Our supermarket and office customers can't staff the evening cleaning shift, and the machines we sell now are too big for their aisles. I want a small robot that sweeps, vacuums up dust, scrubs and dries hard floors by itself. It has to pass a 550 mm gap with everything turning, and stay within 600 mm long and 700 mm high. Empty it should weigh under 55 kg, because two people will lift it into a van. Allow 320 N upward on each hand-hold, and a 300 N shove on the nose.

It should scrub a path at least 300 mm wide at 0.7 m/s or better, reach the dirt along the wall on one side, and climb 8 degree ramps. Give me 4.5 hours of scrubbing on a charge, on a 24 V system, and a recharge within three hours. It needs at least 10 litres of clean water, and the dirty side shouldn't fill up before the clean side is empty. Room for 3 litres of dust, please. Shop staff do the daily emptying and they won't have tools. It works indoors, with detergent and wet dirt. It must stop when it touches someone, keep away from stairs, and have a stop button that takes the power off everything that moves.

We'd build 2,000 a year, and I need the build cost under 3,500 euros each, with tooling we can earn back in about three years. We have our own assembly hall, sheet metal, welding, machining and paint. Around us are foundries, forges, die casters, plastic and rubber moulders of every sort, extruders, thermoformers, printing bureaus, spring makers and board assemblers. Motors, batteries and sensors we buy in.

The designer's answer:

**Two cleaning heads in a short body**

I start with mass. I allow 48 kg empty, and 11.4 kg of water brings it to about 60 kg. On an 8 degree ramp that pulls back with 60 × 9.81 × sin 8° = 82 N. The other hard limits are the 600 mm length and the 550 mm gap, which must hold a sweeper, a scrubber, a squeegee and the drive.

A disc brush for a 300 mm path takes 300 of the 600 mm allowed. The 140 mm wheels, a 66 mm sweeper and a curved squeegee 93 mm deep, one behind the other, use up the rest, with nothing left for a bumper or gaps. Two 150 mm discs would fit, but need a second motor or a drive between them. Two 56 mm rollers, each 330 long, do fit. The sweeping roller goes ahead of the wheels and the wet one behind, so that on a straight run the wheels drive on dry floor. Their hoods stand 158 mm apart, and a 140 mm wheel goes between them. A side brush at the front right reaches 241 mm from the middle, 21 mm past the body's widest point.

The squeegee is an arc about 400 mm wide at the tail, so it overlaps the scrubbed path on both sides. The battery sits low between the wheels, with the waste tank above it. The dust box is ahead of that tank and the clean tank behind.

**Keeping the wheels pressed down**

Two driven wheels and three castors rock on an uneven floor unless something gives. I weigh independent arms against one swing axle. Independent arms let the body roll, so a 22 mm tube welds both arms into one axle.

Each extension spring has a rate of 2.25 N/mm and is stretched 49 mm, so it pulls 110 N. It acts 79 mm above the pivot, with the wheel 65 mm behind: 110 × 79 / 65 = 134 N. The wheel and arm add about 25 N, which gives 160 N a wheel.

The pivot's height matters. Traction changes the wheel load by pivot height over 65. A pivot at axle height would give 70/65, more than the traction itself. At 31 mm it is 0.48. Driving up the ramp with the heads lifted, each wheel needs 41 N and carries 180 N, a friction of 0.23. Braking down it, that becomes 41 on 140, or 0.29.

At the ramp's foot the wheel must drop 230 × 187 / 417 × tan 8° = 14.5 mm, and the arm allows 16. The spring has slackened there and I estimate 90 N a wheel, but the body is at only half the slope. At the crest there are just 4 mm of upward travel, so the robot rocks over its drive wheels.

Bought 24 V hub motors give 6.5 N m each. The ramp asks 41 N × 0.07 m = 2.9 N m. At 109 rpm the speed is 0.80 m/s. A geared motor beside each wheel would need room that the battery has.

**Rollers, lifts and squeegee**

Each roller has a 0.25 N m motor and a 16 to 48 tooth belt, so 0.75 N m. The wet roller carries an estimated 56 N. With friction 0.4 and a 28 mm radius it needs 0.63 N m. It runs in 608 bearings, which carry many times that load.

A 150 N screw actuator lifts each head 20 mm on two hardened pins in ball bushes. Once the head has landed, the actuator drives on and climbs against two springs, and that sets the brush load. I drive it 4 mm, where they push back with 49 N; the other 4 mm let the head ride over bumps, at up to 60 N. A fixed height would lose its pressure as the bristles wear. The squeegee floats on its own two sprung pins with about 27 N, so roller wear does not unload it. Its blade carrier hangs by magnets and pulls off by hand.

Both heads share end plates, shafts, bearings, motors, guards and actuators. The cost aim decides that: 2,000 robots then use at least 4,000 of each.

**One blower for wet and dry**

Separate wet and dry blowers would be simpler to pipe, but a second 250 W unit costs money and room. One 16 kPa blower serves both paths, and a servo swings a shutter over the outlet not in use. Suction on the 33 mm pad is 14 N, so with friction 0.4 at 61 mm it takes 0.33 N m. The servo is good for 0.5.

If the hose blocks, the waste tank's cover carries 0.165 × 0.286 m × 16 kPa = 755 N, so it gets two 18 mm deep ribs. The waste tank and the dust box lift straight out, and their ports seal on faces at the shelf. There is no hose to unplug.

**What each piece is made from**

A cast chassis needs a large tool, and a fully welded one needs fixtures and straightening. I use a 4 mm deck and 2 mm side frames, walls and shelf in galvanised steel, laser cut, bent and screwed into pressed-in nuts or the deck's tapped holes. That serves the cost aim and suits our own shop.

The large outer shells are double curved and need bosses, so they are injection moulded in PC-ABS, 3 mm thick and drafted. Thermoforming has cheaper tools but cannot form the bosses. The waste tank and dust box are moulded PP. The clean tank is a closed hollow, so it is rotationally moulded in polyethylene. Hoods are aluminium extrusions, and the wet one has its water gallery in the section. The squeegee's plate, arms, pins and straps are stainless.

**Power, leads and assembly**

Scrubbing, with the sweeping roller and side brush off, draws on average 40 W for the wheels, 45 roller, 85 blower, 8 water and 32 electronics: 210 W. A 24 V, 40 Ah battery holds 960 Wh, or 4.57 hours. The boards and roller driver hang outside the left frame, the computer and wheel driver outside the right. Leads cross through lined windows. Those to the lid run between its hinges with a slack loop, and the leads and hoses to the moving heads have slack too.

The heads, axle, bumper and lid shell are built on the bench. The deck takes the running gear and heads first, then the side frames, shelf, cross walls, clean tank and spine. Electrics and shells follow, and the dust box, waste tank and lid go on last. The battery comes out upward once the waste tank is out, the battery plug is pulled and four screws under the cradle are undone.

**Against the brief**

- Size: met, 569 × 461 × 617 mm with the side brush turning, against 600 × 550 × 700.
- Mass: 48 kg budgeted against 55; to be weighed.
- Hand-holds, 320 N: the pull lies nearer to one of the two M5 screws, which takes 320 × 32 / 44 = 233 N. The pull also lies 42 mm outside the frame, and whether the screws, their plastic seats and the frame bear that 320 × 0.042 = 13.4 N m has to be worked out; the moulded pocket is to be tested.
- Nose, 300 N: the bumper's bar stops on two acetal posts, at 300 / (10 × 2) = 15 MPa if one takes it all; the posts' screws and the shell are to be tested.
- Scrubbing path: met, 330 mm against 300. Speed: met, 0.80 m/s against 0.7.
- Vacuuming and drying: the blower draws either dust or water, so they take separate passes; how dry the floor is left is to be tested.
- Wall: the brush reaches it only if the robot steers within 21 mm; to be tested.
- Ramp: torque suffices, and so does the arm's travel at the foot; grip and the rocking at the crest are to be tested.
- Run time: 4.57 hours on 24 V by calculation, to be tested. The 4.5 hours asked take 945 of the 960 Wh, so a battery that has lost 2% falls short. That stays open: a larger battery must be fitted in, or the buyer must agree to a recharge midway.
- Recharge: 40 Ah at 20 A is two hours plus the tail of the charge; to be tested.
- Clean water: met, 11.4 L against 10.
- Dirty water: missed. The level sensor stops the pump at about 8.7 L, so the robot may have to be emptied with clean water left. The waste tank must take 2.7 L more, at least 65 mm in height. The lid has no room for that, so it and the shells must rise too, to 617 + 65 = 682 of the 700 mm allowed.
- Dust: met, about 3.5 L in the bag against 3. The litter tray holds only 0.5 L.
- Detergent and wet dirt: the squeegee's steel is stainless, but the galvanised sheets have bare cut edges and the heads' hoods and end plates are bare aluminium; to be tested. If the detergent attacks them, the sheets must be painted and the aluminium coated.
- Emptying without tools: met for tank, bag, tray and squeegee. Changing a roller takes four screws and is a bench job.
- Touch: missed at the tail and the rear half of the sides, which have no switch. At the nose the switches act after 3 mm of travel, which stops it in time only at a crawl. Range sensors, camera and lidar must slow it to 0.1 m/s first; to be tested. It then stops in 60 × 0.1² / (2 × 82) = 0.004 m plus about as much for the switch's delay. The bumper has only 3 of those 8 mm left, so a foam facing 30 mm deep, glued to the nose's rim below the range sensors' view, gives way for the rest. The tail and rear sides need a contact strip that stops it. Its depth has to be worked out: 31 mm are left in length, but on the right each millimetre past the body's widest point comes off the brush's 21 mm.
- Stairs: four drop sensors; to be tested. They see 0.07 m past the front castor, but stopping with 82 N takes 60 × 0.8² / (2 × 82) = 0.23 m, and a delay of 0.1 s adds 0.08 m. So the controller also stops it when the range sensors lose the floor 0.31 m past the castor. They look 18 degrees down to that spot, within the 30 they can see; whether they spot the edge on dark floors too is to be tested. It backs up at 0.1 m/s at most.
- Stop button: met. Two relays in series cut wheels, rollers, blower, lifts and side brush. On the electronics' supply the enclosed shutter servo and the lidar would stay live, so both are fed from behind the relays, through 5 V and 12 V converters of their own. The lidar therefore restarts after each stop.
- Cost: not costed. Sheet steel, shared heads and one blower serve it; 31 injection moulds weigh against it at this volume. The build cost against 3,500 euros, and whether 6,000 robots in three years earn the tooling back, must be worked out from quotes before release.

**Touch and dirty water unsolved**

The contact strip and the taller waste tank aren't in the model yet. Both hold up its release, and so do the battery's reserve, the costing and the test of the edge sensing.

design.py (build123d, millimetres) builds the pieces and their assembly, and ends with product, the parts list, where each made piece names the folder of its shop programs. Its other words: bodies: what moves as one, the first standing still; joins: how the copies of a body hold; joints: a tree, each at 0 in the pose drawn; stops: copies that meet at the end of a range; couples: gears, screws, belts and cables; rolls: how it runs on the floor; springs: their two ends; cables: drawn only; order: each copy with the way it comes from, and how far; show: about six seconds of the product at work; along: threaded on before the wire is fixed; carries: the load of its use; yearly: how many are made in a year; spec: the ratings, loads, sizes and flows of such a product; drives: what moves each axis. Part 1 of 5:

FILE: design.py
import math
from functools import cache

from build123d import *


# The nose points to -x, the robot's left side to -y. Shells and frame are built where they stand;
# the pieces of a cleaning head are built about the middle of its roller.

# ---------------------------------------------------------------- sizes of the skin
LENGTH, WIDTH, HEIGHT, CLEARANCE = 569, 440, 617, 38
WALL, SEAM = 3, 0.6
# Half plans, from nose to tail
BODY = [(-231, 0), (-227, 66), (-218, 112), (-205, 146), (-180, 173), (-143, 188), (-88, 197), (-15, 202), (60, 203), (130, 200), (182, 186), (223, 151), (247, 95), (255, 0)]
TOP = [(-213, 0), (-210, 50), (-202, 90), (-190, 114), (-167, 132), (-132, 143), (-80, 151), (-15, 155), (52, 155), (116, 150), (156, 137), (186, 110), (205, 66), (213, 0)]
NOSE = [(-259, 0), (-255, 72), (-246, 125), (-228, 163), (-197, 191), (-155, 205), (-92, 209), (-15, 210), (60, 210), (132, 208), (187, 193), (229, 157), (254, 98), (262, 0)]
TAIL = [(-100, 0), (-96, 50), (-80, 95), (-50, 130), (-10, 155), (35, 173), (85, 190), (138, 208), (184, 218), (221, 202), (246, 166), (260, 122), (267, 72), (269, 0)]
LEAN = math.tan(math.radians(1.5))
DRAFT, SLIGHT = math.tan(math.radians(0.75)), math.tan(math.radians(0.52))
FOOT_Z = 135
# Sloping planes: the height at x = 0, and the rise a millimetre
SHOULDER, LID_SEAM, ROOF = (465, 0.25), (520, 0.075), (557, 0.18)
# From BODY (0) to TOP (1), in eighths of the head's height; the tail's flare is fuller, and takes over in the plan's last points
HEAD_FLARE = [0, 0, 0.2, 0.52, 0.74, 0.86, 0.92, 0.95, 0.975, 1, 1.025]
TAIL_FLARE = [0, 0, 0.12, 0.33, 0.55, 0.72, 0.83, 0.91, 0.96, 1, 1.035]
TAIL_SHARE = [0] * 8 + [0.15, 0.5, 0.9, 1, 1, 1]
TAIL_DIP = [0] * 11 + [0.4, 1.2, 1.2]  # room for the lid's rear edge, which dips inside the rear panel as it opens
LID_DROP_X = (126, 162)
PANEL_PROUD, PANEL_X, PANEL_STEP_X, PANEL_BEVEL = 8, -11, 138, 22
PANEL_LINE_X, PANEL_LINE = 144, (1, 0.6)
REAR_PANEL_Y = 88
GRIP_X, GRIP_Z, GRIP_SIZE, GRIP_FLOOR_Y = 70, 427, (107, 35), 180
INSERT_X, INSERT_Z = -56, (178, 431)
RIM_PROUD, RIM_TOP, BAND_Z, BUMPER_SEAM_X, SKIRT_END_X = 10, 57, 114, -201, -28
PAD_DEPTH, PAD_Z = 30, (40, 56)  # the nose's soft facing, below the range sensors' view
WINDOW_Z, WINDOW_H, WINDOW_W, CORNER_WINDOW_Y, WINDOW_FRAME = 88, 29, 45, (131, 175), (2.5, 0.8)
TAIL_SEAM_X = 228
COVER_BOSS = 14
RECESS_W, RECESS_Z, RECESS_X, FUNNEL, SILL_RIB_Y = 130, (446, 503), (-222, -203), (13, 7), 32
TOP_T, SCREEN_X, SCREEN_SIZE, CUP_X, CUP_SIZE, CUP_DEPTH = 3, -97, (114, 178), 26, (38, 104), 14
CUP_HOOK = 14
BUTTON_X, BUTTON_Y, BUTTON_D, BUTTON_HOLE = 156, 88, 30, 22
TURRET_X, TURRET_W, TURRET_WINDOW_Z = 167, 63, (597, 608)
GRILLE_X, GRILLE_Z, GRILLE_PITCH, GRILLE_D, GRILLE_RISE = 84, 549, (9, 4.2), (2.5, 2, 1.5), 0.15

# ---------------------------------------------------------------- sizes of the frame
THIN, SHEET, PLATE, DECK_T = 1.5, 2, 3, 4
DECK_Z = FOOT_Z - DECK_T
DECK = [(-218, 60, 40), (-204, 122, 40), (-177, 161, 40), (-130, 180, 40), (-28, 190, 3), (-28, 150, 2), (70, 150, 2), (70, 192, 3), (150, 193, 40), (205, 167, 40), (240, 105, 40), (246, 24, 3), (212, 24, 10)]
FRAME_Y, FRAME_X, FRAME_TOP = 146, (-172, 96), (440, 480)
FRAME_OUT = FRAME_Y + SHEET
FRONT_WALL_X, REAR_WALL_X, SPINE_X, SPINE_Y, SPINE_TOP = -177, 99, 240, 62, 511
SHELF_Z, SEAT_Z, LID_PLATE_Z = 264, 197, 535
CABLE_WINDOW = (14, 78, 152, 232)
BATTERY, BATTERY_STEP, BATTERY_PLUG = (-17, 93, -126, 90, 78, 259), (40, -96, 200), (66, -111)
HINGE_AT, HINGE_Y, HINGE_W, HINGE_D, LID_OPENS = (227, 528), 40, 32, 11, 80

# ---------------------------------------------------------------- sizes of the running gear
WHEEL_D, WHEEL_Y, AXLE_X = 140, (152, 190), 24
AXLE_D, AXLE_FLATS, STATOR_D = 14, 12, 96
# A tube joins both arms into one swing axle, which keeps the body from rolling. Its pivot is low, so traction changes the wheels' load by only 0.48 of itself
ARM_Y, ARM_PIVOT, ARM_STOP, ARM_HOOK = (138, 144), (-41, 31), (-50, 108), (-20, 110)
CROSS_TUBE, CROSS_TUBE_AT, PIVOT_D, PIVOT_SEAT = (22, 2.5), (-12, 46), 8, 10
ARM_MIDDLE, CHEEK_Y, CHEEK_T = sum(ARM_Y) / 2, ARM_Y[1] + 1.4, 4  # a bush's flange and 0.4 of play lie between arm and cheek
ARM_SWING = (-4, 13.5)  # 4 up and 16 down at the wheel, which keeps it on the floor at the foot of an 8 degree ramp
ARM_SPRING = dict(wire=2, outer=15, active_coils=32, free_length=89, fitted_length=138)  # it pulls; with the axle's weight that is 160 N a wheel
ANCHOR_X, HOOK_TONGUE, HOOK_HOLE = ARM_HOOK[0] + ARM_SPRING["fitted_length"], (5.5, 8.8), 3.5  # each of the spring's hooks goes through a hole in a tongue
MUDGUARD_X, MUDGUARD_Y, MUDGUARD_TOP = (-40, 84), (151, 188), 150  # between its two screws
CASTORS, POST_D = [(-215, 0), (203, -38), (203, 38)], 20
FRONT_CASTOR, REAR_CASTOR = dict(d=50, trail=9, high=64, stem=18), dict(d=40, trail=8, high=54, stem=14)
CASTOR_SIZES = (FRONT_CASTOR, REAR_CASTOR, REAR_CASTOR)

# ---------------------------------------------------------------- sizes of the cleaning heads
ROLLER_D, ROLLER_L, ROLLER_HEX, JOURNAL_D = 56, 330, 12, 8
SWEEP_X, WET_X, LIFT, SINK = -88, 136, 20, 5
# Driven on after its head has landed, an actuator rises on two pins against springs: 4 mm of that put 56 N on the wet roller, besides the squeegee's share
FLOAT, FLOAT_PIN_Y, FLOAT_PIN_L = 8, 24, 25
FLOAT_SPRING = dict(wire=0.9, outer=9, active_coils=9, free_length=35, fitted_length=FLOAT_PIN_L - DECK_T)
HOOD_Y, HOOD_X, HOOD_Z, HOOD_ROOF, END_T = 168, 33, (-14, 39), 5, 5
END_OUT, END_FOOT = HOOD_Y + END_T, -22
HOOD_PORTS, GALLERY = [(-26.5, 22), (26.5, 22)], (13, 33.5)
DRIP_Y, FEED_Y, DUST_Y, LITTER_WINDOW = [-140 + 40 * k for k in range(8)], 55, -52, (-46, 126, -7.5, 13.5)
# Two rubber lips close the sweeping hood to the floor, so that the air comes in through a 3 mm slit under the ramp
RAMP_Y, RAMP = HOOD_Y - 0.5, [(16, -25), (22.6, -19), (30.7, -7.5), (30.7, -14), (32.8, -14), (32.8, -8), (35.5, -8), (35.5, -15.5), (30, -16), (24.5, -21), (18.5, -25)]
HOOD_SEAL = [(-29, -8), (-29, -15.5), (-30.8, -17), (-32, -28), (-33.2, -28), (-33, -17), (-34.5, -15.5), (-34.5, -8), (-32.6, -8), (-32.6, -14), (-30.9, -14), (-30.9, -8)]
GUIDE_Y, GUIDE_D, GUIDE_FOOT_D, BUSH_D, BUSH_Z = 92, 10, 14, 19, (-24.5, 30.5)
BEARING, BEARING_SEAT = (8, 22, 7), 21.99  # 608, in a seat 22 M7
BELT_PITCH, BELT_W, TEETH, BELT_CENTRES, BELT_ANGLE = 2, 12, (16, 48), 67.2, 38
MOTOR_AT = (-BELT_CENTRES * math.sin(math.radians(BELT_ANGLE)), BELT_CENTRES * math.cos(math.radians(BELT_ANGLE)))
MOTOR_D, MOTOR_L, MOTOR_PCD, PULLEY_Y, PULLEY_L, GUARD_R, GUARD_DEPTH = 42, 100, 36, 174.5, 20.5, (20.5, 13.5), 25
# In a head's coordinates +x is ahead and +y is left
SWEEP = Pos(SWEEP_X, 0, ROLLER_D / 2) * Rot(0, 0, 180)
WET = Pos(WET_X, 0, ROLLER_D / 2) * Rot(0, 0, 180)
HEADS = (SWEEP, WET)
# The sweeping head carries its motor ahead of the roller: the drive is swung over, and the same drive plate is turned round
BELTS, DRIVE_PLATES = (SWEEP * Rot(0, 2 * BELT_ANGLE, 0), WET), (SWEEP * Pos(0, -HOOD_Y - END_OUT, 0) * Rot(0, 0, 180), WET)
PULLEY_SCREW_Z, SHAFT_FLATS = 17.5, (1, 0.5)  # the set screws bear on flats, so deep on the roller's shaft and the motor's
ROLLERS, ROLLER_CLAMPS = [head * Rot(-90, 0, 0) for head in HEADS], [(11, 4, z) for z in (-100, 100)]
HALVES = (Rot(0, 0, 0), Rot(0, 0, 180))
HOOD_TOP = ROLLER_D / 2 + HOOD_Z[1]
# The squeegee's arcs share one centre
SQUEEGEE_X, SQUEEGEE_R, SQUEEGEE_HALF, SQUEEGEE_Z = -38, (283, 297), 42.5, (14, 34)
BLADE_T, BLADE_H, STRAP_T, STRAP_Z = (2, 3), 30, 1, (15, 30)
STRAP_ANGLES = {"front": (-38, -24, -8, 8, 24, 38), "rear": (-40.5, -21, -5, 5, 21, 40.5)}
# It hangs by magnets under a plate, which floats and tilts on two sprung pins behind the wet head: 27 N on the blades, whatever the roller's load or wear
MAGNET, MAGNET_ANGLES, HANGER_Z, HANGER_HALF = (10, 3), (-35, -13, 13, 35), (37, 37 + PLATE), 37
SQUEEGEE_PIN_AT, SQUEEGEE_PIN, SQUEEGEE_FLOAT, SQUEEGEE_TILT = (216, 140), (5.5, 60), (-6, 5), 0.6
SQUEEGEE_CHEEKS, SQUEEGEE_CLIP_Z, SQUEEGEE_BUSH, SMALL_CLIP = (46, 92), 55, (6, 8, 4, 12), (4, 9, 0.7)
SQUEEGEE_SPRING = dict(wire=0.8, outer=8.5, active_coils=14, free_length=50, fitted_length=round(SQUEEGEE_CHEEKS[1] - SHEET - 1 - SQUEEGEE_CLIP_Z - SMALL_CLIP[2], 1))
SHOE_X, SHOE_SIZE, SHOE_TOP, SHOE_EARS, SHOE_PORT, SHOE_PORT_R = 246, (26.6, 56), 84, 35, (247.5, 255.5, -20, 20), 3.5
BRUSH_AT, BRUSH_R, BRUSH_SEAT_Z = (-186, 156), 85, 39
TRAY, TRAY_WALL, TRAY_TAB, TRAY_DETENT = (35, 87, -56, 166, HOOD_Z[0], HOOD_Z[1] - 0.5), 2, (36, 56, 192), (72, 148)
RAIL_X, RAIL_Y = (8, 58, TRAY[1] + 0.5), (-58, 162)
RAIL_TONGUE = (13, 70)  # two slits free a tongue in the rail's floor, which gives way to the tray's pip with 10 N

# ---------------------------------------------------------------- sizes of the bumper's works
BAR_X, BAR_Y, BAR_Z, BAR_KNEE_Y, BAR_END_X, BAR_SPLAY = -238, 180, (78, 110), 103, -157, 30
LONG_LEG = (-170, -100, 92)  # the bar's left leg runs on above the litter tray's way
# The bar hangs on three posts: it slides back and swings about the rear one, so a corner or a skirt that is hit trips its own side's switch
BUMP, BUMP_YAW, BUMP_Z, BUMP_SPRING_Y, BUMP_SWITCH_Y, BUMP_SWITCH_GAP = 6, 2.2, 100, 32, 76, 11
SLIDE_POSTS, SLIDE_POST, SLIDE_SPIGOT, SLIDE_WASHER = [(-203, -54), (-203, 54), (-135, 0)], (22, 16), (10, SHEET + 0.4), (5.3, 25, 1.5)
SLIDE_Z = DECK_Z - SLIDE_POST[1] - SLIDE_SPIGOT[1]
WEB_X, WEB_T, WEB_HALF = -184, 4, (46, 92)  # the bumper guide, which also carries the front castor
SKIRT_STUDS, STUD_GROMMET = [(-180, 87), (-163, 101), (-108, 101)], (12, 8, 16, 2)
BUMPER_SPRING = dict(wire=0.8, outer=8.5, active_coils=20, free_length=70, fitted_length=WEB_X - BAR_X - SHEET)

# ---------------------------------------------------------------- sizes of water and air
TUB_WALL, SEAL_GAP, SEAL_T, PORT_D, INLET_D, HOSE_BORE = 3, 3.5, 5, 28, 24, 25
HOSE_GRIP, CUFF = 0.7, (31, 26)  # a spigot is so much wider than the hose's cuff
FOAM_T, FOAM_GAP, SHUTTER_GAP, FLUTE = 2, 1.4, 1.9, (30, 14)
FLUTE_END, FLUTE_END_R = 13, 2.5  # a flute ends so far below the rim, rounded, right under the cover's skirt, which props it
COVER_FOAM, COVER_GAP, COVER_PLAY = (4, 3), 2, 0.8  # a cover lies on a face seal, and the suction draws it tight
COVER_RIB_H = 18  # the waste cover's ribs carry the blower's full suction when the hose is blocked
TUB_Z, TUB_RIM = SHELF_Z + SEAL_GAP, (530, ROOF[1])
WASTE_TANK, WASTE_PIPE_TOPS = [(-72, 143), (93, 143)], (510, 502)
DUST_BOX = [(-172, 120), (-75, 140)]
WASTE_SPRUE, DUST_SPRUE = (10, 45), (-123, 35)
# Each tub comes down on two cones, which centre it from 7 mm aside
WASTE_CONES, DUST_CONES, CONE, CONE_THREAD = [(-40, -52), (-40, 110)], [(-125, 95), (-123, -8)], (20, 5.5, 16), (4, 8, 0.7)
SHUTTER_AT, SHUTTER_R, SHUTTER_SWING, SHUTTER_SEAT = (-71.5, -36), 61, 60, 9
WASTE_OUT, DUST_OUT = [(SHUTTER_AT[0] + s * SHUTTER_R * math.sin(math.radians(SHUTTER_SWING / 2)), SHUTTER_AT[1] - SHUTTER_R * math.cos(math.radians(SHUTTER_SWING / 2))) for s in (1, -1)]
WASTE_IN, DUST_IN = (60, 112), (-102, 58)
MANIFOLD, MANIFOLD_Z = [(-186, 28), (-186, -28), (-128, -118), (-20, -118), (-20, -10), (-70, 28)], 238
# The blower's wet air leaves by its own pipe and a silencer that blows backward; its motor draws dry air through the deck and lets it out at the side
BLOWER_X, BLOWER_D, BLOWER_Z, CAN_D, CAN_FOOT = -163, 104, (146, 198, MANIFOLD_Z - SEAL_GAP), 120, 200
BLOWER_MOTOR_D, COOLING_D, EXHAUST_AT, EXHAUST_D, HORN_Z = 72, 34, (-120, -60), 30, 215
SILENCER = (-140, -44, EXHAUST_AT[1] - 18, EXHAUST_AT[1] + 18, 100, DECK_Z)
CLEAN_TANK, CLEAN_TOP, CLEAN_WALL = [(103, 174), (172, 174), (217, 138), (236, 72)], 504, 3  # 11.4 l
SPIGOTS, SPIGOT_D = [(200, -55), (200, 55)], 36
FILLER_AT, FILLER_D, FILLER_H, OUTLET_AT = (160, -102), 46, 14, (150, -128)
DRAIN_AT = (-49, 152)  # the clean tank's drain coupling, in the spine
HANDLE_AT, HANDLE_D, BAIL_L, BAIL_HOLE, FILTER = (10, 505), 10, 73, 5.1, (-46, 19, -20, 62)
PUMP_AT, VALVE_AT, FLOW_SENSOR_AT = (180, -100), (168, -30), (195, -2)
LEVEL_SENSOR = (REAR_WALL_X - 5, REAR_WALL_X, -80, -60, 473, 503)  # it senses through the waste tank's rear wall

# ---------------------------------------------------------------- sizes of the electrics
BOARD, BOARD_HOLES, BOARD_X, BOARD_Z, STANDOFF = (120, 90, 1.6), (110, 80), -78, (200, 335), 6
COMPUTER_AT, WHEEL_DRIVER_AT, ROLLER_DRIVER_AT = (-72, 340), (-68, 196), (34, 335)
COMPUTER, WHEEL_DRIVER, ROLLER_DRIVER = (130, 100, 26), (124, 84, 26), (62, 84, 22)
# Where the leads meet the power board and the controller board
PLUGS = ({"battery": (53, 0), "dock": (53, -22), "wheel driver": (53, 22), "roller driver": (36, 39), "blower": (14, 39), "computer": (1.5, 38), "controller": (-17.5, 39), "buttons": (-40.5, 39)},
         {"supply": (-25, -39), "sweep lift": (-4, -39), "wet lift": (12, -39), "pump": (27, -39), "valve": (40, -39), "servo": (54, -22), "side brush": (54, -6), "CAN": (54, 26), "speakers": (30, 39),
          "sensors": (-54, 10), "bumper": (-54, -10), "flow": (54, 10), "level": (-12, 39), "rear sensors": (-28, 39)})
# Grommets in the deck: hole, bore and flange, and where they sit
GROMMETS = [((20, 17.5, 23), [(WET_X - GALLERY[0], -FEED_Y), (-142, -96), (-140, 48), (172, 56)]), ((12, 9.5, 14.5), [(8, 118), (28, 118), (205, -135)])]
DROP_TILTS = {"Drop sensor": 60, "Rear drop sensor": 20}  # they look down and outward, under the skin's edge
CONTACT_Z, SPEAKER_AT, SADDLE_AT = 225, (121, 132, 555), (196, 14.5, SPINE_TOP)

# ---------------------------------------------------------------- screws
UP, DOWN, FRONT, BACK, LEFT, RIGHT = (0, 0, 1), (0, 0, -1), (-1, 0, 0), (1, 0, 0), (0, -1, 0), (0, 1, 0)
UPSIDE_DOWN = Rot(180, 0, 0)
CLEAR = {3: 3.4, 3.5: 4.2, 4: 4.5, 5: 5.5, 8: 9, 10: 10.5, 12: 12.5}
PILOT = {2.9: 2.3, 3.5: 2.8}
CLINCH = {3: (4.2, 4.2), 4: (5.4, 7.9), 5: (6.4, 8.7)}  # shank and body of clinch standoffs and nuts


def height(plane, x):
    return plane[0] + plane[1] * x


def facing(way, *points):
    """Places whose z points that way, as a screw's head does."""
    across = (1, 0, 0) if abs(way[0]) < 0.1 else (-way[1], way[0], 0)
    return [Plane(origin=p, x_dir=across, z_dir=way).location for p in points]


def paired(way, *points):
    """The same on the left and on the right; given for the right."""
    return facing((way[0], -way[1], way[2]), *[(x, -y, z) for x, y, z in points]) + facing(way, *points)


def on_heads(places):
    return [head * place for head in HEADS for place in places]


def along_belt(along, across, y):
    """A point of a head, measured from the roller toward the motor."""
    s, c = math.sin(math.radians(BELT_ANGLE)), math.cos(math.radians(BELT_ANGLE))
    return (-s * along + c * across, y, c * along + s * across)


def on_squeegee(radius, outward):
    return [Pos(SQUEEGEE_X, 0, sum(STRAP_Z) / 2) * Rot(0, 0, a) * Pos(radius, 0, 0) * Rot(0, 90 * outward, 0) for a in STRAP_ANGLES["rear" if outward > 0 else "front"]]


CORNER_FACET = (BAR_X + 39 * math.tan(math.radians(BAR_SPLAY)), BAR_KNEE_Y + 39, WINDOW_Z)
RANGE_SENSORS = facing(FRONT, (BAR_X, 0, WINDOW_Z)) + paired((-math.cos(math.radians(BAR_SPLAY)), math.sin(math.radians(BAR_SPLAY)), 0), CORNER_FACET)
DROP_SENSORS = paired(FRONT, (BAR_X, 84, BAR_Z[0] - 12))
REAR_DROP_SENSORS = [place * Rot(0, 0, 90) for place in paired(DOWN, (221, 116, DECK_Z))]
BUMP_SWITCHES, SPRING_GUIDES = (paired(FRONT, (WEB_X, y, BUMP_Z)) for y in (BUMP_SWITCH_Y, BUMP_SPRING_Y))
STUD_GROMMETS = facing(RIGHT, *[(x, SHEET - BAR_Y, z) for x, z in SKIRT_STUDS])
STUDS = [place * Pos(0, 0, -SHEET - 3.5) for place in STUD_GROMMETS]
ARMS, ANCHOR_SCREWS = [Pos(0, side * ARM_MIDDLE) for side in (-1, 1)], facing(DOWN, *[(ANCHOR_X + x, 13, DECK_Z - SHEET) for x in (7, 21)])
DRAIN = facing(BACK, (SPINE_X + SHEET, *DRAIN_AT))[0]
BOARDS = facing(LEFT, *[(BOARD_X, -FRAME_OUT - STANDOFF, z) for z in BOARD_Z])
BOARD_POSTS = [Pos(x * BOARD_HOLES[0] / 2, y * BOARD_HOLES[1] / 2) for x in (-1, 1) for y in (-1, 1)]
MODULES = [(facing(way, (x, way[1] * FRAME_OUT, z))[0], size) for way, (x, z), size in ((RIGHT, COMPUTER_AT, COMPUTER), (RIGHT, WHEEL_DRIVER_AT, WHEEL_DRIVER), (LEFT, ROLLER_DRIVER_AT, ROLLER_DRIVER))]
STUBS = facing(DOWN, (*DUST_IN, SHELF_Z - SHEET), (*WASTE_IN, SHELF_Z - SHEET)) + [SWEEP * Pos(0, DUST_Y, HOOD_Z[1]) * Rot(0, 0, 90)]
STUB_EARS = [Pos(x, 0, 3) for x in (-25, 25)]
HINGES = [Pos(HINGE_AT[0], side * HINGE_Y, HINGE_AT[1]) for side in (-1, 1)]
HINGE_HOLES, LEAF_HOLES, HINGE_BASE, STOP_X, STOP_T = [Pos(-24, y) for y in (-10.5, 10.5)], (-42, -28), SPINE_TOP - HINGE_AT[1], -7.5, 4
BRUSH_MOTOR = Pos(*BRUSH_AT, BRUSH_SEAT_Z) * Rot(0, 0, 90) * Rot(180, 0, 0)
BRUSH_HOLES = [(x, y) for x in (-35, 13) for y in (-15, 15)]
SERVO = Pos(*SHUTTER_AT, MANIFOLD_Z - 1) * Rot(0, 0, -90)
SERVO_HOLES = [Pos(x, 0, -12.5) * Rot(180, 0, 0) for x in (-14.5, 34.5)]
TANK_SIDE_Y = round(WASTE_TANK[0][1] - DRAFT * (TUB_RIM[0] - HANDLE_AT[1]), 1)
BAIL_Y = TANK_SIDE_Y + 1.5
RIM_TILT = math.atan(TUB_RIM[1])
BAIL_HALF = math.acos(((height(TUB_RIM, HANDLE_AT[0]) + COVER_GAP + TUB_WALL - HANDLE_AT[1]) * math.cos(RIM_TILT) + HANDLE_D / 2) / BAIL_L)
BAIL = Location((HANDLE_AT[0], 0, HANDLE_AT[1]), (0, -math.degrees(BAIL_HALF + RIM_TILT), 0))
BAIL_PIVOTS = paired(RIGHT, (HANDLE_AT[0], TANK_SIDE_Y, HANDLE_AT[1]))

# The screws of one head
HEAD_SCREWS = {
    "drive plate": ("M4x12", facing(LEFT, *[(x, -END_OUT, z) for x, z in HOOD_PORTS])),
    "idle plate": ("M4x12", facing(RIGHT, *[(x, END_OUT, z) for x, z in HOOD_PORTS])),
    "roller motor": ("M3x10", facing(LEFT, *[along_belt(BELT_CENTRES + a * MOTOR_PCD / 2, b * MOTOR_PCD / 2, -END_OUT - 0.5) for a, b in ((1, 0), (0, 1), (-1, 0), (0, -1))])),
    "guard": ("M4x6", facing(LEFT, *[along_belt(30, b, -END_OUT - 2) for b in (-23, 23)])),
    "guide pin": ("M5x12", facing(DOWN, *[(0, y, HOOD_Z[1] - HOOD_ROOF) for y in (-GUIDE_Y, 0, GUIDE_Y)])),
}
ON_BELT = ("roller motor", "guard")
SQUEEGEE_ARM_SCREWS = {-1: facing(RIGHT, (-40, SHEET - HOOD_Y, 25), (-54, SHEET - HOOD_Y, 25)), 1: facing(RIGHT, (-24, END_OUT + SHEET, 11), (-24, END_OUT + SHEET, -7))}
RAIL_SCREWS = facing(UP, *[(RAIL_X[0] + 5, y, HOOD_Z[1] + THIN) for y in (-8, 70, 150)])
# What each set of screws holds: its size, and the places of the heads
SCREWS = {
    **{f"{name} {what}": (size, [(belt if what in ON_BELT else head) * p for p in spots]) for name, head, belt in zip(("sweep", "wet"), HEADS, BELTS) for what, (size, spots) in HEAD_SCREWS.items()},
    "arm bracket": ("M5x12", paired(UP, (-70, 128, FOOT_Z), (-44, 128, FOOT_Z))),
    "spring anchor": ("M4x6", [side * screw for side in ARMS for screw in ANCHOR_SCREWS]),
    "castor post": ("M8x16", facing(UP, *[(x, y, FOOT_Z) for x, y in CASTORS[1:]])),
    "cradle": ("M4x6", facing(DOWN, *[(x, y, DECK_Z - SHEET) for x in (-6, 82) for y in (BATTERY[2] - 12.5, BATTERY[3] + 12.5)])),
    "battery": ("M5x8", facing(DOWN, *[(x, y, BATTERY[4] - SHEET) for x in (6, 76) for y in (BATTERY[2] + 40, BATTERY[3] - 14)])),
    "frame foot": ("M4x6", paired(UP, (-136, FRAME_OUT + 11, FOOT_Z + SHEET))),
    "mudguard": ("M4x8", paired(UP, *[(x, FRAME_OUT + 11, FOOT_Z + SHEET + THIN) for x in MUDGUARD_X])),
    "shelf": ("M4x6", paired(RIGHT, *[(x, FRAME_OUT, SHELF_Z - 13) for x in (-125, -40, 60)])),
    "front wall": ("M4x6", paired(RIGHT, *[(FRONT_WALL_X + 14, FRAME_OUT + SHEET, z) for z in (170, 395)])),
    "rear wall": ("M4x6", paired(RIGHT, *[(REAR_WALL_X - 12, FRAME_OUT + SHEET, z) for z in (282, 388)])),
    "seat": ("M4x6", paired(UP, *[(x, FRAME_OUT + 11, FOOT_Z + SHEET) for x in (115, 165)])),
    "spine foot": ("M4x8", paired(DOWN, (SPINE_X - 11, 48, DECK_Z))),
    "spine seat": ("M4x6", paired(BACK, (SPINE_X + SHEET, 14, SEAT_Z - 13))),
    "spine top": ("M4x6", paired(FRONT, (REAR_WALL_X, 35, SPINE_TOP + 10))),
    **{f"{name} guide bush": ("M4x10", paired(UP, *[(x + d, GUIDE_Y, FOOT_Z + 6) for d in (-14.5, 14.5)])) for name, x in (("sweep", SWEEP_X), ("wet", WET_X))},
    **{f"{name} roller": ("M3x12", [roller * half * p for half in HALVES for p in facing(RIGHT, *ROLLER_CLAMPS)]) for name, roller in zip(("sweep", "wet"), ROLLERS)},
    "bumper guide": ("M5x8", paired(DOWN, *[(WEB_X + 18, y, DECK_Z - WEB_T) for y in (32, 82)])),
    "slide post": ("M5x25", facing(DOWN, *[(x, y, SLIDE_Z - SLIDE_WASHER[2]) for x, y in SLIDE_POSTS])),
    "brush bracket": ("M4x8", facing(UP, *[(BRUSH_AT[0] + 10, y, FOOT_Z) for y in (124, 146)])),
    "brush motor": ("M4x6", [BRUSH_MOTOR * Pos(x, y, SHEET) for x, y in BRUSH_HOLES]),
    "side brush": ("M4x10", [BRUSH_MOTOR * Pos(0, 0, 18)]),
    "corner cover": ("3.5x16", paired(UP, (152, 183, FOOT_Z), (200, 157, FOOT_Z))),
    "tail cover": ("M4x8", paired(DOWN, (233, 85, DECK_Z - WALL))),
    "panel foot": ("M4x8", paired(DOWN, (102, 183, DECK_Z - WALL))),
    "grip": ("M5x8", paired(RIGHT, *[(x, FRAME_OUT + WALL, GRIP_Z + 3) for x in (38, 82)])),
    "front shell": ("3.5x13", paired(BACK, *[(FRONT_WALL_X + SHEET, 122, z) for z in (285, 385)])),
    "collar": ("3.5x13", paired(DOWN, (-102, 161, FRAME_TOP[0] - SHEET), (40, 163, FRAME_TOP[1] - SHEET))),
    "rear panel": ("M4x6", paired(BACK, *[(SPINE_X + 2 * SHEET, 45, z) for z in (290, 440)])),
    "contacts": ("M4x8", paired(BACK, (SPINE_X + SHEET + 3, 38, CONTACT_Z))),
    "camera": ("M4x10", paired(BACK, (FRONT_WALL_X + SHEET, 36, sum(RECESS_Z) / 2 + 4))),
    "manifold": ("3.5x13", facing(UP, (-122, 17, SHELF_Z), (-40, -20, SHELF_Z), (-134, -82, SHELF_Z), (-104, -30, SHELF_Z))),
    "servo": ("2.9x13", [SERVO * p for p in SERVO_HOLES]),
    "shutter": ("M3x6", facing(UP, (*SHUTTER_AT, MANIFOLD_Z + SHUTTER_SEAT + 2))),
    "shelf stub": ("M4x8", [stub * ear for stub in STUBS[:2] for ear in STUB_EARS]),
    "hood stub": ("M4x8", [STUBS[2] * ear for ear in STUB_EARS]),
    "pump": ("M4x8", facing(UP, *[(PUMP_AT[0], PUMP_AT[1] + d, FOOT_Z + 3) for d in (-36, 36)])),
    "valve": ("M4x8", facing(UP, *[(VALVE_AT[0], VALVE_AT[1] + d, FOOT_Z + 3) for d in (-19, 19)])),
    "flow sensor": ("M4x8", facing(UP, *[(FLOW_SENSOR_AT[0], FLOW_SENSOR_AT[1] + d, FOOT_Z + 3) for d in (-21, 21)])),
    "silencer": ("M4x6", facing(DOWN, (SILENCER[0] - 7, EXHAUST_AT[1], DECK_Z - 2), (SILENCER[1] + 7, EXHAUST_AT[1], DECK_Z - 2))),
    "cone": ("M4x8", facing(DOWN, *[(x, y, SHELF_Z - SHEET) for x, y in WASTE_CONES + DUST_CONES])),
    "board": ("M3x6", [board * post * Pos(0, 0, BOARD[2]) for board in BOARDS for post in BOARD_POSTS]),
    "module": ("M4x8", [at * Pos(s * (size[0] / 2 + 6), s * (size[1] / 2 - 12), 3) for at, size in MODULES for s in (-1, 1)]),
    "hinge foot": ("M4x12", [hinge * hole * Pos(0, 0, HINGE_BASE + 3 + STOP_T) for hinge in HINGES for hole in HINGE_HOLES]),
    "hinge leaf": ("M4x6", [hinge * Pos(x, 0, LID_PLATE_Z + SHEET - HINGE_AT[1]) for hinge in HINGES for x in LEAF_HOLES]),
    "crown": ("3.5x13", paired(DOWN, (120, 62, LID_PLATE_Z), (187, 66, LID_PLATE_Z))),
    "turret": ("M4x8", paired(UP, (TURRET_X - 8, TURRET_W / 2 + 7, LID_PLATE_Z + SHEET + 2.5))),
    "lidar": ("M3x6", facing(DOWN, *[(TURRET_X + d, d, LID_PLATE_Z) for d in (-14, 14)])),
    "bumper": ("3.5x13", paired(BACK, *[(BAR_X + SHEET, y, BUMP_Z) for y in (BUMP_SPRING_Y, 92)])),  # the inner two locate the springs
    "skirt": ("3.5x13", facing(LEFT, (-181, BAR_Y - SHEET, 102), (-165, BAR_Y - SHEET, 86))),
    "range sensor": ("M3x6", [at * Pos(x, 0, -SHEET) * Rot(180, 0, 0) for at in RANGE_SENSORS for x in (-14, 14)]),
    "drop sensor": ("M3x6", [at * Pos(x, 0, -SHEET) * Rot(180, 0, 0) for at in DROP_SENSORS for x in (-6, 6)]),
    "rear drop sensor": ("M3x8", [at * Pos(x, 0, -DECK_T) * UPSIDE_DOWN for at in REAR_DROP_SENSORS for x in (-6, 6)]),
    "squeegee arm": ("M4x6", [WET * p for side in (-1, 1) for p in SQUEEGEE_ARM_SCREWS[side]]),
    "squeegee pin": ("M3x10", paired(DOWN, (*SQUEEGEE_PIN_AT, HANGER_Z[0]))),
    "shoe": ("M4x6", paired(UP, (SHOE_X, SHOE_EARS, HANGER_Z[1] + 2.5))),
    "front strap": ("2.9x13", on_squeegee(SQUEEGEE_R[0] - BLADE_T[0] - STRAP_T, -1)),
    "rear strap": ("2.9x13", on_squeegee(SQUEEGEE_R[1] + BLADE_T[1] + STRAP_T, 1)),
    "tray rail": ("M4x6", [SWEEP * p for p in RAIL_SCREWS]),
    "handle": ("M4x12", [BAIL * p for p in paired(RIGHT, (0, BAIL_Y + SHEET, BAIL_L))]),
}
# The screws that go into clinch nuts: the sheet that holds the nut, and how far the nut lies from the head
CLINCHED = {
    **{name: ("{} frame", 2 * SHEET) for name in ("front wall", "rear wall")}, "module": ("{} frame", 3 + SHEET), "grip": ("{} frame", WALL + SHEET),
    "shelf": ("Shelf", 2 * SHEET), "shelf stub": ("Shelf", 3 + SHEET), "spine seat": ("Tank seat", 2 * SHEET), "turret": ("Lid plate", 2.5 + SHEET),
    **{name: ("Spine", 2 * SHEET) for name in ("spine top", "rear panel")}, "spine foot": ("Spine", DECK_T + SHEET), "contacts": ("Spine", 3 + SHEET), "hinge foot": ("Spine", 3 + STOP_T + SHEET),
    "brush bracket": ("Brush bracket", DECK_T + SHEET), "arm bracket": ("{} arm bracket", DECK_T + CHEEK_T),
}
FLOAT_PINS = [pin for x in (SWEEP_X, WET_X) for pin in paired(UP, (x, FLOAT_PIN_Y, FOOT_Z - FLOAT_PIN_L))]
PIVOT_SCREWS = paired(LEFT, *[(x, CHEEK_Y, z) for x, z in (ARM_PIVOT, ARM_STOP)])
SQUEEGEE_PINS = paired(UP, (*SQUEEGEE_PIN_AT, 0))
MAGNETS = [Pos(SQUEEGEE_X, 0, SQUEEGEE_Z[1]) * Rot(0, 0, a) * Pos(sum(SQUEEGEE_R) / 2, 0) for a in MAGNET_ANGLES]


def spots(*names):
    return [place for name in names for place in SCREWS[name][1]]


def of_size(size):
    return spots(*[name for name in SCREWS if SCREWS[name][0] == size])


def clinch_nuts(d):
    """The nuts of one size, each with the sheet that it is pressed into."""
    return [(sheet.format("Left" if p.position.Y < 0 else "Right"), p * Pos(0, 0, -grip) * UPSIDE_DOWN)
            for name, (sheet, grip) in CLINCHED.items() if f"M{d}" in SCREWS[name][0] for p in spots(name)]


# ---------------------------------------------------------------- sketches and features
BASE = (Align.CENTER, Align.CENTER, Align.MIN)
HANG = (Align.CENTER, Align.CENTER, Align.MAX)
CUT, KEEP = Mode.SUBTRACT, Mode.INTERSECT


def outline(points, axis="z", at=0):
    """A sketch square to an axis, facing along it; a third number rounds that corner. The points are (y, z), (x, z) or (x, y)."""
    spot = {"x": lambda p: Vector(at, p[0], p[1]), "y": lambda p: Vector(p[0], at, p[1]), "z": lambda p: Vector(p[0], p[1], at)}[axis]
    corners, edges = [], []
    for k, p in enumerate(points):
        here, radius = spot(p), p[2] if len(p) > 2 else 0
        back, on = (spot(points[k - 1]) - here).normalized(), (spot(points[(k + 1) % len(points)]) - here).normalized()
        half = math.radians(back.get_angle(on)) / 2
        leg = radius / math.tan(half)
        corners.append((here + back * leg, here + (back + on).normalized() * (radius / math.sin(half) - radius), here + on * leg) if radius else (here,))
    for corner, following in zip(corners, corners[1:] + corners[:1]):
        if len(corner) == 3:
            edges.append(Edge.make_three_point_arc(*corner))
        if (following[0] - corner[-1]).length > 1e-6:
            edges.append(Edge.make_line(corner[-1], following[0]))
    face = Face(Wire(edges))
    return face if sum(face.normal_at()) > 0 else -face


def oblong(u0, u1, v0, v1, radius=0):
    return [(u0, v0, radius), (u1, v0, radius), (u1, v1, radius), (u0, v1, radius)]


def whole(half, k=1):
    """An outline from its half, mirrored in its k-th coordinate."""
    return half + [tuple(-v if i == k else v for i, v in enumerate(p)) for p in reversed(half)]


def shrunk(points, inset, radius):
    """A convex outline moved inward, with round corners."""
    turn = math.copysign(1, sum(a[0] * b[1] - b[0] * a[1] for a, b in zip(points, points[1:] + points[:1])))
    return [(x, y, radius - inset) for x, y, _ in beside([points[-1], *points, points[0]], turn * inset)[1:-1]]


def beside(path, by):
    """The points of a path moved to its left, each with the way it turns."""
    ways = [(Vector(*b[:2]) - Vector(*a[:2])).normalized() for a, b in zip(path, path[1:])]
    moved = []
    for p, a, b in zip(path, ways[:1] + ways, ways + ways[-1:]):
        mitre = (a + b) / (1 + a.dot(b))
        moved.append((p[0] - mitre.Y * by, p[1] + mitre.X * by, a.cross(b).Z))
    return moved


def folded(path, t=SHEET):
    """The section of a sheet that lies to the left of a path, bent with an inner radius of one thickness."""
    radius = lambda turn, inner: 0 if abs(turn) < 1e-6 else t if (turn > 0) == inner else 2 * t
    return [(x, y, radius(turn, False)) for x, y, turn in beside(path, 0)] + [(x, y, radius(turn, True)) for x, y, turn in reversed(beside(path, t))]


def slab(points, axis, start, end, mode=Mode.ADD):
    """Extrudes an outline from start to end along an axis."""
    return extrude(outline(points, axis, min(start, end)), amount=abs(end - start), mode=mode)


def drill(places, d, depth=7):
    with Locations(*places):
        Hole(d / 2, depth)


def peg(place, d, start, end, taper=0):
    """A round from start to end along a place's z, which widens by taper a side and millimetre."""
    plane = Plane(origin=(0, 0, start), z_dir=(0, 0, end - start))
    length = abs(end - start)
    return (Solid.make_cone(d / 2, d / 2 + taper * length, length, plane) if taper else Solid.make_cylinder(d / 2, length, plane)).moved(place)


def block(x0, x1, y0, y1, z0, z1):
    return Solid.make_box(abs(x1 - x0), abs(y1 - y0), abs(z1 - z0), Plane((min(x0, x1), min(y0, y1), min(z0, z1))))


def tapered(first, second, axis, start, end):
    return Solid.make_loft([outline(first, axis, start).outer_wire(), outline(second, axis, end).outer_wire()], ruled=True)


def turned(profile):
    """Revolves (radius, z) points about z."""
    return revolve(outline(profile, "y"), Axis.Z)


def other_hand(piece):
    with BuildPart() as mirrored:
        add(mirror(piece, Plane.XZ, mode=Mode.PRIVATE))
    return mirrored.part


def side_of(places, side):
    return [p for p in places if p.position.Y * side > 0]


# ---------------------------------------------------------------- the skin
def shifted(plane, by):
    return (plane[0] + by, plane[1])


def drawn_in(plan, inset):
    """A half plan moved inward, by one inset or by one for each point."""
    insets = inset if isinstance(inset, list) else [inset] * len(plan)
    row = [Vector(x, y) for x, y in [(plan[1][0], -plan[1][1]), *plan, (plan[-2][0], -plan[-2][1])]]
    ways = [((b - a) * ((c - b).length / (b - a).length) + (c - b) * ((b - a).length / (c - b).length)).normalized() for a, b, c in zip(row, row[1:], row[2:])]
    return [(x + way.Y * d, y - way.X * d) for (x, y), way, d in zip(plan, ways, insets)]


def leaning(plane, inset):
    """The body's half plan where a plane cuts its leaning wall."""
    return drawn_in(BODY, [inset + LEAN * (height(plane, x) - FOOT_Z) for x, _ in BODY])


def ring(plan, plane):
    """The closed outline of a half plan on a level or sloping plane."""
    knots = [sum(math.dist(a, b) for a, b in zip(BODY[:k], BODY[1:k + 1])) for k in range(len(BODY))]
    ends = [math.dist(*plan[:2]) / math.dist(*BODY[:2]), -math.dist(*plan[-2:]) / math.dist(*BODY[-2:])]
    return Wire([Edge.make_spline([Vector(x, side * y, height(plane, x)) for x, y in plan], [Vector(0, side * e, 0) for e in ends], parameters=knots, scale=False) for side in (1, -1)])


def across(points):
    """A side view, drawn right across the robot."""
    return Solid.extrude(outline(points, "y", -300), (0, 600, 0))


def below(plane):
    return across([(-400, -50), (400, -50), (400, height(plane, 400)), (-400, height(plane, -400))])


def column(plan, inset, z0, z1):
    return Solid.extrude(Face(ring(drawn_in(plan, inset), (z0, 0))), (0, 0, z1 - z0))


@cache
def front_skin(inset=0):
    levels = [((100, 0), 0), (shifted(SHOULDER, -7), 0), (shifted(SHOULDER, 7), 3)]
    return Solid.make_loft([ring(leaning(plane, inset + step), plane) for plane, step in levels], ruled=True)


@cache
def panel_skin(inset=0):
    """The raised side and rear panels, bevelled along the foot, the shoulder and the front edge."""
    levels = [((CLEARANCE - 18, 0), 12), ((CLEARANCE + 18, 0), 0), (shifted(SHOULDER, -PANEL_BEVEL), 0), (shifted(SHOULDER, PANEL_BEVEL), 13)]
    skin = Solid.make_loft([ring(leaning(plane, inset + step - PANEL_PROUD), plane) for plane, step in levels], ruled=True)
    edge = BODY[7][1] + PANEL_PROUD - 6 - inset
    bevel = lambda z: whole([(x, edge - LEAN * (z - FOOT_Z) + 0.28 * (x - PANEL_X)) for x in (-60, 320)])
    return skin & tapered(bevel(0), bevel(620), "z", 0, 620)


@cache
def head_skin(inset=0):
    """The head flares from the top panel's edge down to the shoulder."""
    foot, rings = drawn_in(leaning(SHOULDER, 1.5), TAIL_DIP), []
    shares = [[front + (tail - front) * w for w in TAIL_SHARE] for front, tail in zip(HEAD_FLARE, TAIL_FLARE)]
    for k, share in enumerate(shares):
        plane = tuple(a + (b - a) * (k - 1) / 8 for a, b in zip(SHOULDER, ROOF))
        flare = [4 * (above - under) for above, under in zip(shares[min(k + 1, 10)], shares[max(k - 1, 0)])]
        plan = [(a[0] + (b[0] - a[0]) * s, a[1] + (b[1] - a[1]) * s) for a, b, s in zip(foot, TOP, share)]
        steep = [math.hypot(1, f * math.dist(a, b) / (height(ROOF, b[0]) - height(SHOULDER, a[0]))) for a, b, f in zip(foot, TOP, flare)]
        rings.append(ring(drawn_in(plan, [inset * s for s in steep]), plane))
    return Solid.make_loft(rings)


@cache
def nose_skin(inset=0):
    """Rim, face and sloping band of the bumper."""
    levels = [(NOSE, 4 - RIM_PROUD, 20), (NOSE, -RIM_PROUD, RIM_TOP - 4 - 0.3 * inset), (NOSE, 2.5 - RIM_PROUD, RIM_TOP - 0.7 * inset), (NOSE, 0, RIM_TOP + 5 - 0.6 * inset),
              (NOSE, 1, BAND_Z - 3 - 0.2 * inset), (NOSE, 3, BAND_Z + 1 - 0.55 * inset), (BODY, 0, FOOT_Z - 0.55 * inset), (BODY, 12, FOOT_Z + 12)]
    return Solid.make_loft([ring(drawn_in(plan, step + inset), (z, 0)) for plan, step, z in levels], ruled=True)


@cache
def tail_skin(inset=0):
    top = DECK_Z - inset
    levels = [(-1.3, 20), (0.6, top - 3 + 0.6 * inset), (1.5 - 0.15 * inset, top - 0.9 + 0.15 * inset), (3.6 - 0.6 * inset, top)]
    return Solid.make_loft([ring(drawn_in(TAIL, step + inset), (z, 0)) for step, z in levels], ruled=True)


def collar_zone(grow=0):
    """What lies under the lid's seam, which drops to the shoulder at the rear."""
    (x0, x1), seam = LID_DROP_X, shifted(LID_SEAM, grow)
    drop = (height(SHOULDER, x1) - height(LID_SEAM, x0)) / (x1 - x0)
    return across([(-300, 300), (x1 + 60, 300), (x1 + 60, height(seam, x0) + drop * (x1 + 60 - x0 - grow)), (x0 + grow, height(seam, x0 + grow), 30), (-300, height(seam, -300))])


ROOF_TILT = math.atan(ROOF[1])


def on_roof(x, y=0, lift=0):
    """A place on the crown's sloping roof, z square to it."""
    return Location((x, y, height(ROOF, x)), (0, -math.degrees(ROOF_TILT), 0)) * Pos(0, 0, lift)


def bosses(places, skin):
    """Screw bosses that stand from a shell's wall to the sheet it is screwed to."""
    return [peg(p, 7, -SHEET, -60, DRAFT) & skin(WALL / 2) for p in places]


def pilots(places, depths):
    """Their holes, cored down into the wall."""
    return [peg(p, PILOT[3.5], 0, -depths[k % len(depths)], -SLIGHT) for k, p in enumerate(places)]


def wells(places, bore, floor, grow=0):
    """Sunk seats for screws: their room, or with grow the wall round it."""
    return [peg(p, bore + 2 * grow, -floor * grow / 2, 70, DRAFT) for p in places]


# ---------------------------------------------------------------- shells
def insert_zone(lap=0):
    x, (z0, z1) = INSERT_X - lap, INSERT_Z
    return across([(x, z0 - lap), (x + 70, z0 - lap - 1), (x + 70, z1 + lap + 17), (x, z1 + lap)])


def make_front_shell():
    with BuildPart() as shell:
        add(front_skin())
        add(front_skin(WALL), mode=CUT)
        rear = PANEL_X - SEAM
        slab([(-300, FOOT_Z), (rear, FOOT_Z), (rear, height(SHOULDER, rear)), (-300, height(SHOULDER, -300))], "y", -300, 300, KEEP)
        add(insert_zone(), mode=CUT)
        add(bosses(spots("front shell"), front_skin))
        add(pilots(spots("front shell"), (33, 31)), mode=CUT)
    return shell.part


@cache
def make_left_insert():
    with BuildPart() as insert:
        add(front_skin(WALL + 0.1))
        add(front_skin(WALL + 2.4), mode=CUT)
        add(insert_zone(8), mode=KEEP)
        add(block(-100, PANEL_X + 7, -300, 0, 0, 600), mode=KEEP)
    return insert.part


def make_right_insert():
    return other_hand(make_left_insert())


def grip_pocket(grow=0):
    """The carrying grip in the left panel; its floor slopes out to drain."""
    (w, h), y = GRIP_SIZE, -GRIP_FLOOR_Y + grow
    at_floor = oblong(GRIP_X - w / 2 + 3 - grow, GRIP_X + w / 2 - 3 + grow, GRIP_Z - h / 2 + 8 - grow, GRIP_Z + h / 2 - 0.5 + grow, 3 + grow)
    outside = oblong(GRIP_X - w / 2 - 2 - grow, GRIP_X + w / 2 + 2 + grow, GRIP_Z - h / 2 - 5 - grow, GRIP_Z + h / 2 + 0.5 + grow, 3 + grow)
    return tapered(at_floor, outside, "y", y, y - 38)

@cache
def make_left_panel():
    screws, foot = side_of(spots("grip"), -1), side_of(spots("panel foot"), -1)[0].position
    with BuildPart() as panel:
        add(panel_skin())
        add(panel_skin(WALL), mode=CUT)
        slab([(PANEL_X, CLEARANCE, 4), (PANEL_STEP_X, CLEARANCE), (PANEL_STEP_X, DECK_Z + SEAM), (300, DECK_Z + SEAM), (300, height(SHOULDER, 300)), (PANEL_X, height(SHOULDER, PANEL_X), 4)], "y", -300, -REAR_PANEL_Y, KEEP)
        add(block(PANEL_LINE_X, PANEL_LINE_X + PANEL_LINE[0], -300, 0, 0, 600) - panel_skin(PANEL_LINE[1]), mode=CUT)
        add([part & panel_skin(WALL / 2) for part in (grip_pocket(WALL), *wells(screws, 11, WALL, 2))])
        add([grip_pocket(), *wells(screws, 11, WALL)], mode=CUT)
        drill(screws, CLEAR[5])
        # A slotted tongue under the deck
        tongue = tapered(oblong(foot.X - 8, foot.X + 8, foot.Z + 0.1, DECK_Z), oblong(foot.X - 9, foot.X + 9, foot.Z - 0.3, DECK_Z), "y", foot.Y + 6, foot.Y - 34)
        add(tongue & panel_skin(WALL / 2))
        slab([(foot.X - 2.2, foot.Y - 2.5, 2), (foot.X + 2.2, foot.Y - 2.5, 2), (foot.X + 2.4, foot.Y + 8), (foot.X - 2.4, foot.Y + 8)], "z", foot.Z - 1, DECK_Z + 1, CUT)
    return panel.part


def make_right_panel():
    return other_hand(make_left_panel())


def make_rear_panel():
    with BuildPart() as panel:
        add(panel_skin())
        add(panel_skin(WALL), mode=CUT)
        slab([(200, DECK_Z + SEAM), (300, DECK_Z + SEAM), (300, height(SHOULDER, 300)), (200, height(SHOULDER, 200))], "y", SEAM - REAR_PANEL_Y, REAR_PANEL_Y - SEAM, KEEP)
        add([well & panel_skin(WALL / 2) for well in wells(spots("rear panel"), 9, SHEET, 2)])
        add(wells(spots("rear panel"), 9, SHEET), mode=CUT)
        drill(spots("rear panel"), CLEAR[4])
        slab(oblong(-30, 30, CONTACT_Z - 15, CONTACT_Z + 15, 4), "x", SPINE_X, 300, CUT)
        add(peg(DRAIN, 20, 0, 40), mode=CUT)
    return panel.part


def recess_zone():
    half = RECESS_W / 2
    return Solid.extrude(outline(whole([(half, RECESS_Z[0]), (half + 120 * SLIGHT, RECESS_Z[0] + 120)], 0), "x", FRONT_WALL_X), (-120, 0, 0))


def make_collar():
    with BuildPart() as collar:
        add(head_skin())
        add(head_skin(WALL), mode=CUT)
        add(collar_zone(), mode=KEEP)
        add([below(shifted(SHOULDER, SEAM)), recess_zone()], mode=CUT)
        add(block(LID_DROP_X[1] - 3, 300, -300, 300, 0, 600), mode=CUT)
        add([boss & collar_zone(-2) for boss in bosses(spots("collar"), head_skin)])
        add(pilots(spots("collar"), (28,)), mode=CUT)
    return collar.part


def grille(side):
    """The rods that cut the speaker patch's holes; they get finer toward its rim."""
    (dx, dz), rods = GRILLE_PITCH, []
    for row in range(-4, 5):
        count = 10 - row % 2 - 2 * (abs(row) == 4)
        for k in range(count):
            column = k - (count - 1) / 2
            d = GRILLE_D[min(2, int(math.hypot(column, row) / 2.3))]
            rods.append(peg(facing((0, side, 0), (GRILLE_X + dx * column, 0, GRILLE_Z + dz * row + GRILLE_RISE * dx * column))[0], d, 135, 185))
    return rods


def roof_openings():
    """Sketches of the holes in the crown's roof, for screen, cup and turret."""
    shapes = [(SCREEN_X, SCREEN_SIZE[0] - 12, SCREEN_SIZE[1] - 10, 3), (CUP_X, CUP_SIZE[0] - 4, CUP_SIZE[1] - 4, 14), (TURRET_X, TURRET_W + 3, TURRET_W + 3, 10)]
    return [oblong(x - l / 2, x + l / 2, -w / 2, w / 2, r) for x, l, w, r in shapes]


def crown_body(inset=0):
    return head_skin(inset) & below(shifted(ROOF, -inset))


def crown_wells(grow=0):
    """Hollow posts that hang from the roof and carry the bosses for the lid plate's screws."""
    return wells([p * UPSIDE_DOWN * Pos(0, 0, SHEET + 14.5) for p in spots("crown")], 9, 2.5, grow)


def make_crown(perforated=True):
    with BuildPart() as crown:
        add(crown_body())
        add(crown_body(WALL), mode=CUT)
        add([collar_zone(0.04), below(shifted(SHOULDER, SEAM))], mode=CUT)
        add([well & below(shifted(ROOF, -WALL / 2)) for well in crown_wells(2)])
        add(crown_wells(), mode=CUT)
        add([peg(p, 7.5, -SHEET, -SHEET - 13, DRAFT) for p in spots("crown")])
        add(pilots(spots("crown"), (SHEET + 12.5,)), mode=CUT)
        for opening in roof_openings():
            slab(opening, "z", 500, HEIGHT, CUT)
        drill(paired(UP, (BUTTON_X, BUTTON_Y, height(ROOF, BUTTON_X))), BUTTON_D + 4, 12)
        add([peg(p, 9, 30, 70) for p in spots("hinge leaf")], mode=CUT)  # the driver's way to the hinges, under the top panel
        if perforated:
            add(grille(-1) + grille(1), mode=CUT)
    return crown.part


def top_body():
    plan = [(x / math.cos(ROOF_TILT), y) for x, y in TOP]
    return Solid.make_loft([ring(drawn_in(plan, inset), (z, 0)) for inset, z in ((0, 0), (0.1, 1.2), (0.8, 2.4), (2.2, TOP_T))], ruled=True)


def make_top_panel():
    along = lambda x: x / math.cos(ROOF_TILT)
    with BuildPart() as panel:
        add(top_body())
        with BuildSketch():
            with Locations((along(SCREEN_X), 0)):
                RectangleRounded(*SCREEN_SIZE, 2)
            with Locations((along(CUP_X), 0)):
                RectangleRounded(*CUP_SIZE, 16)
            with Locations((along(TURRET_X) + 0.3, 0)):
                RectangleRounded(along(TURRET_W) + 1.4, TURRET_W + 0.8, 9)
            with Locations(*[(along(BUTTON_X), y) for y in (-BUTTON_Y, BUTTON_Y)]):
                Circle(BUTTON_HOLE / 2 + 0.15)
        extrude(amount=TOP_T, mode=CUT)
    return panel.part


def cup_room(grow=0):
    """Reaches forward under the roof, so that fingers hook under the opening's front edge."""
    back, side = CUP_SIZE[0] / 2 - 1 + grow, CUP_SIZE[1] / 2 - 1 + grow
    front = -back - CUP_HOOK
    return tapered(oblong(front + 1.5, back - 1.5, 1.5 - side, side - 1.5, 9 + grow), oblong(front, back, -side, side, 10.5 + grow), "z", -CUP_DEPTH - grow, 0 if grow else 1)


def make_finger_cup():
    back, side = CUP_SIZE[0] / 2 + 5, CUP_SIZE[1] / 2 + 5
    with BuildPart() as cup:
        slab(oblong(-back - CUP_HOOK, back, -side, side, 16), "z", -2.2, 0)  # bonded under the roof
        add(cup_room(2.2))
        add(cup_room(), mode=CUT)
    return cup.part


def make_cup_rim():
    with BuildPart() as rim:
        with BuildSketch():
            RectangleRounded(CUP_SIZE[0] - 0.5, CUP_SIZE[1] - 0.5, 15.75)
            RectangleRounded(CUP_SIZE[0] - 7, CUP_SIZE[1] - 7, 12.5, mode=CUT)
        extrude(amount=TOP_T)
        fillet(rim.faces().sort_by(Axis.Z)[-1].inner_wires()[0].edges(), 1.2)
    return rim.part


def turret_body(inset=0, top=TURRET_WINDOW_Z[1] + 1):
    foot = LID_PLATE_Z + SHEET
    square = lambda z: oblong(*[TURRET_X + s * (half := TURRET_W / 2 - inset + SLIGHT * (TURRET_WINDOW_Z[0] - z)) for s in (-1, 1)], -half, half, 9 - inset)
    return tapered(square(foot - bool(inset)), square(top + bool(inset)), "z", foot - bool(inset), top + bool(inset))
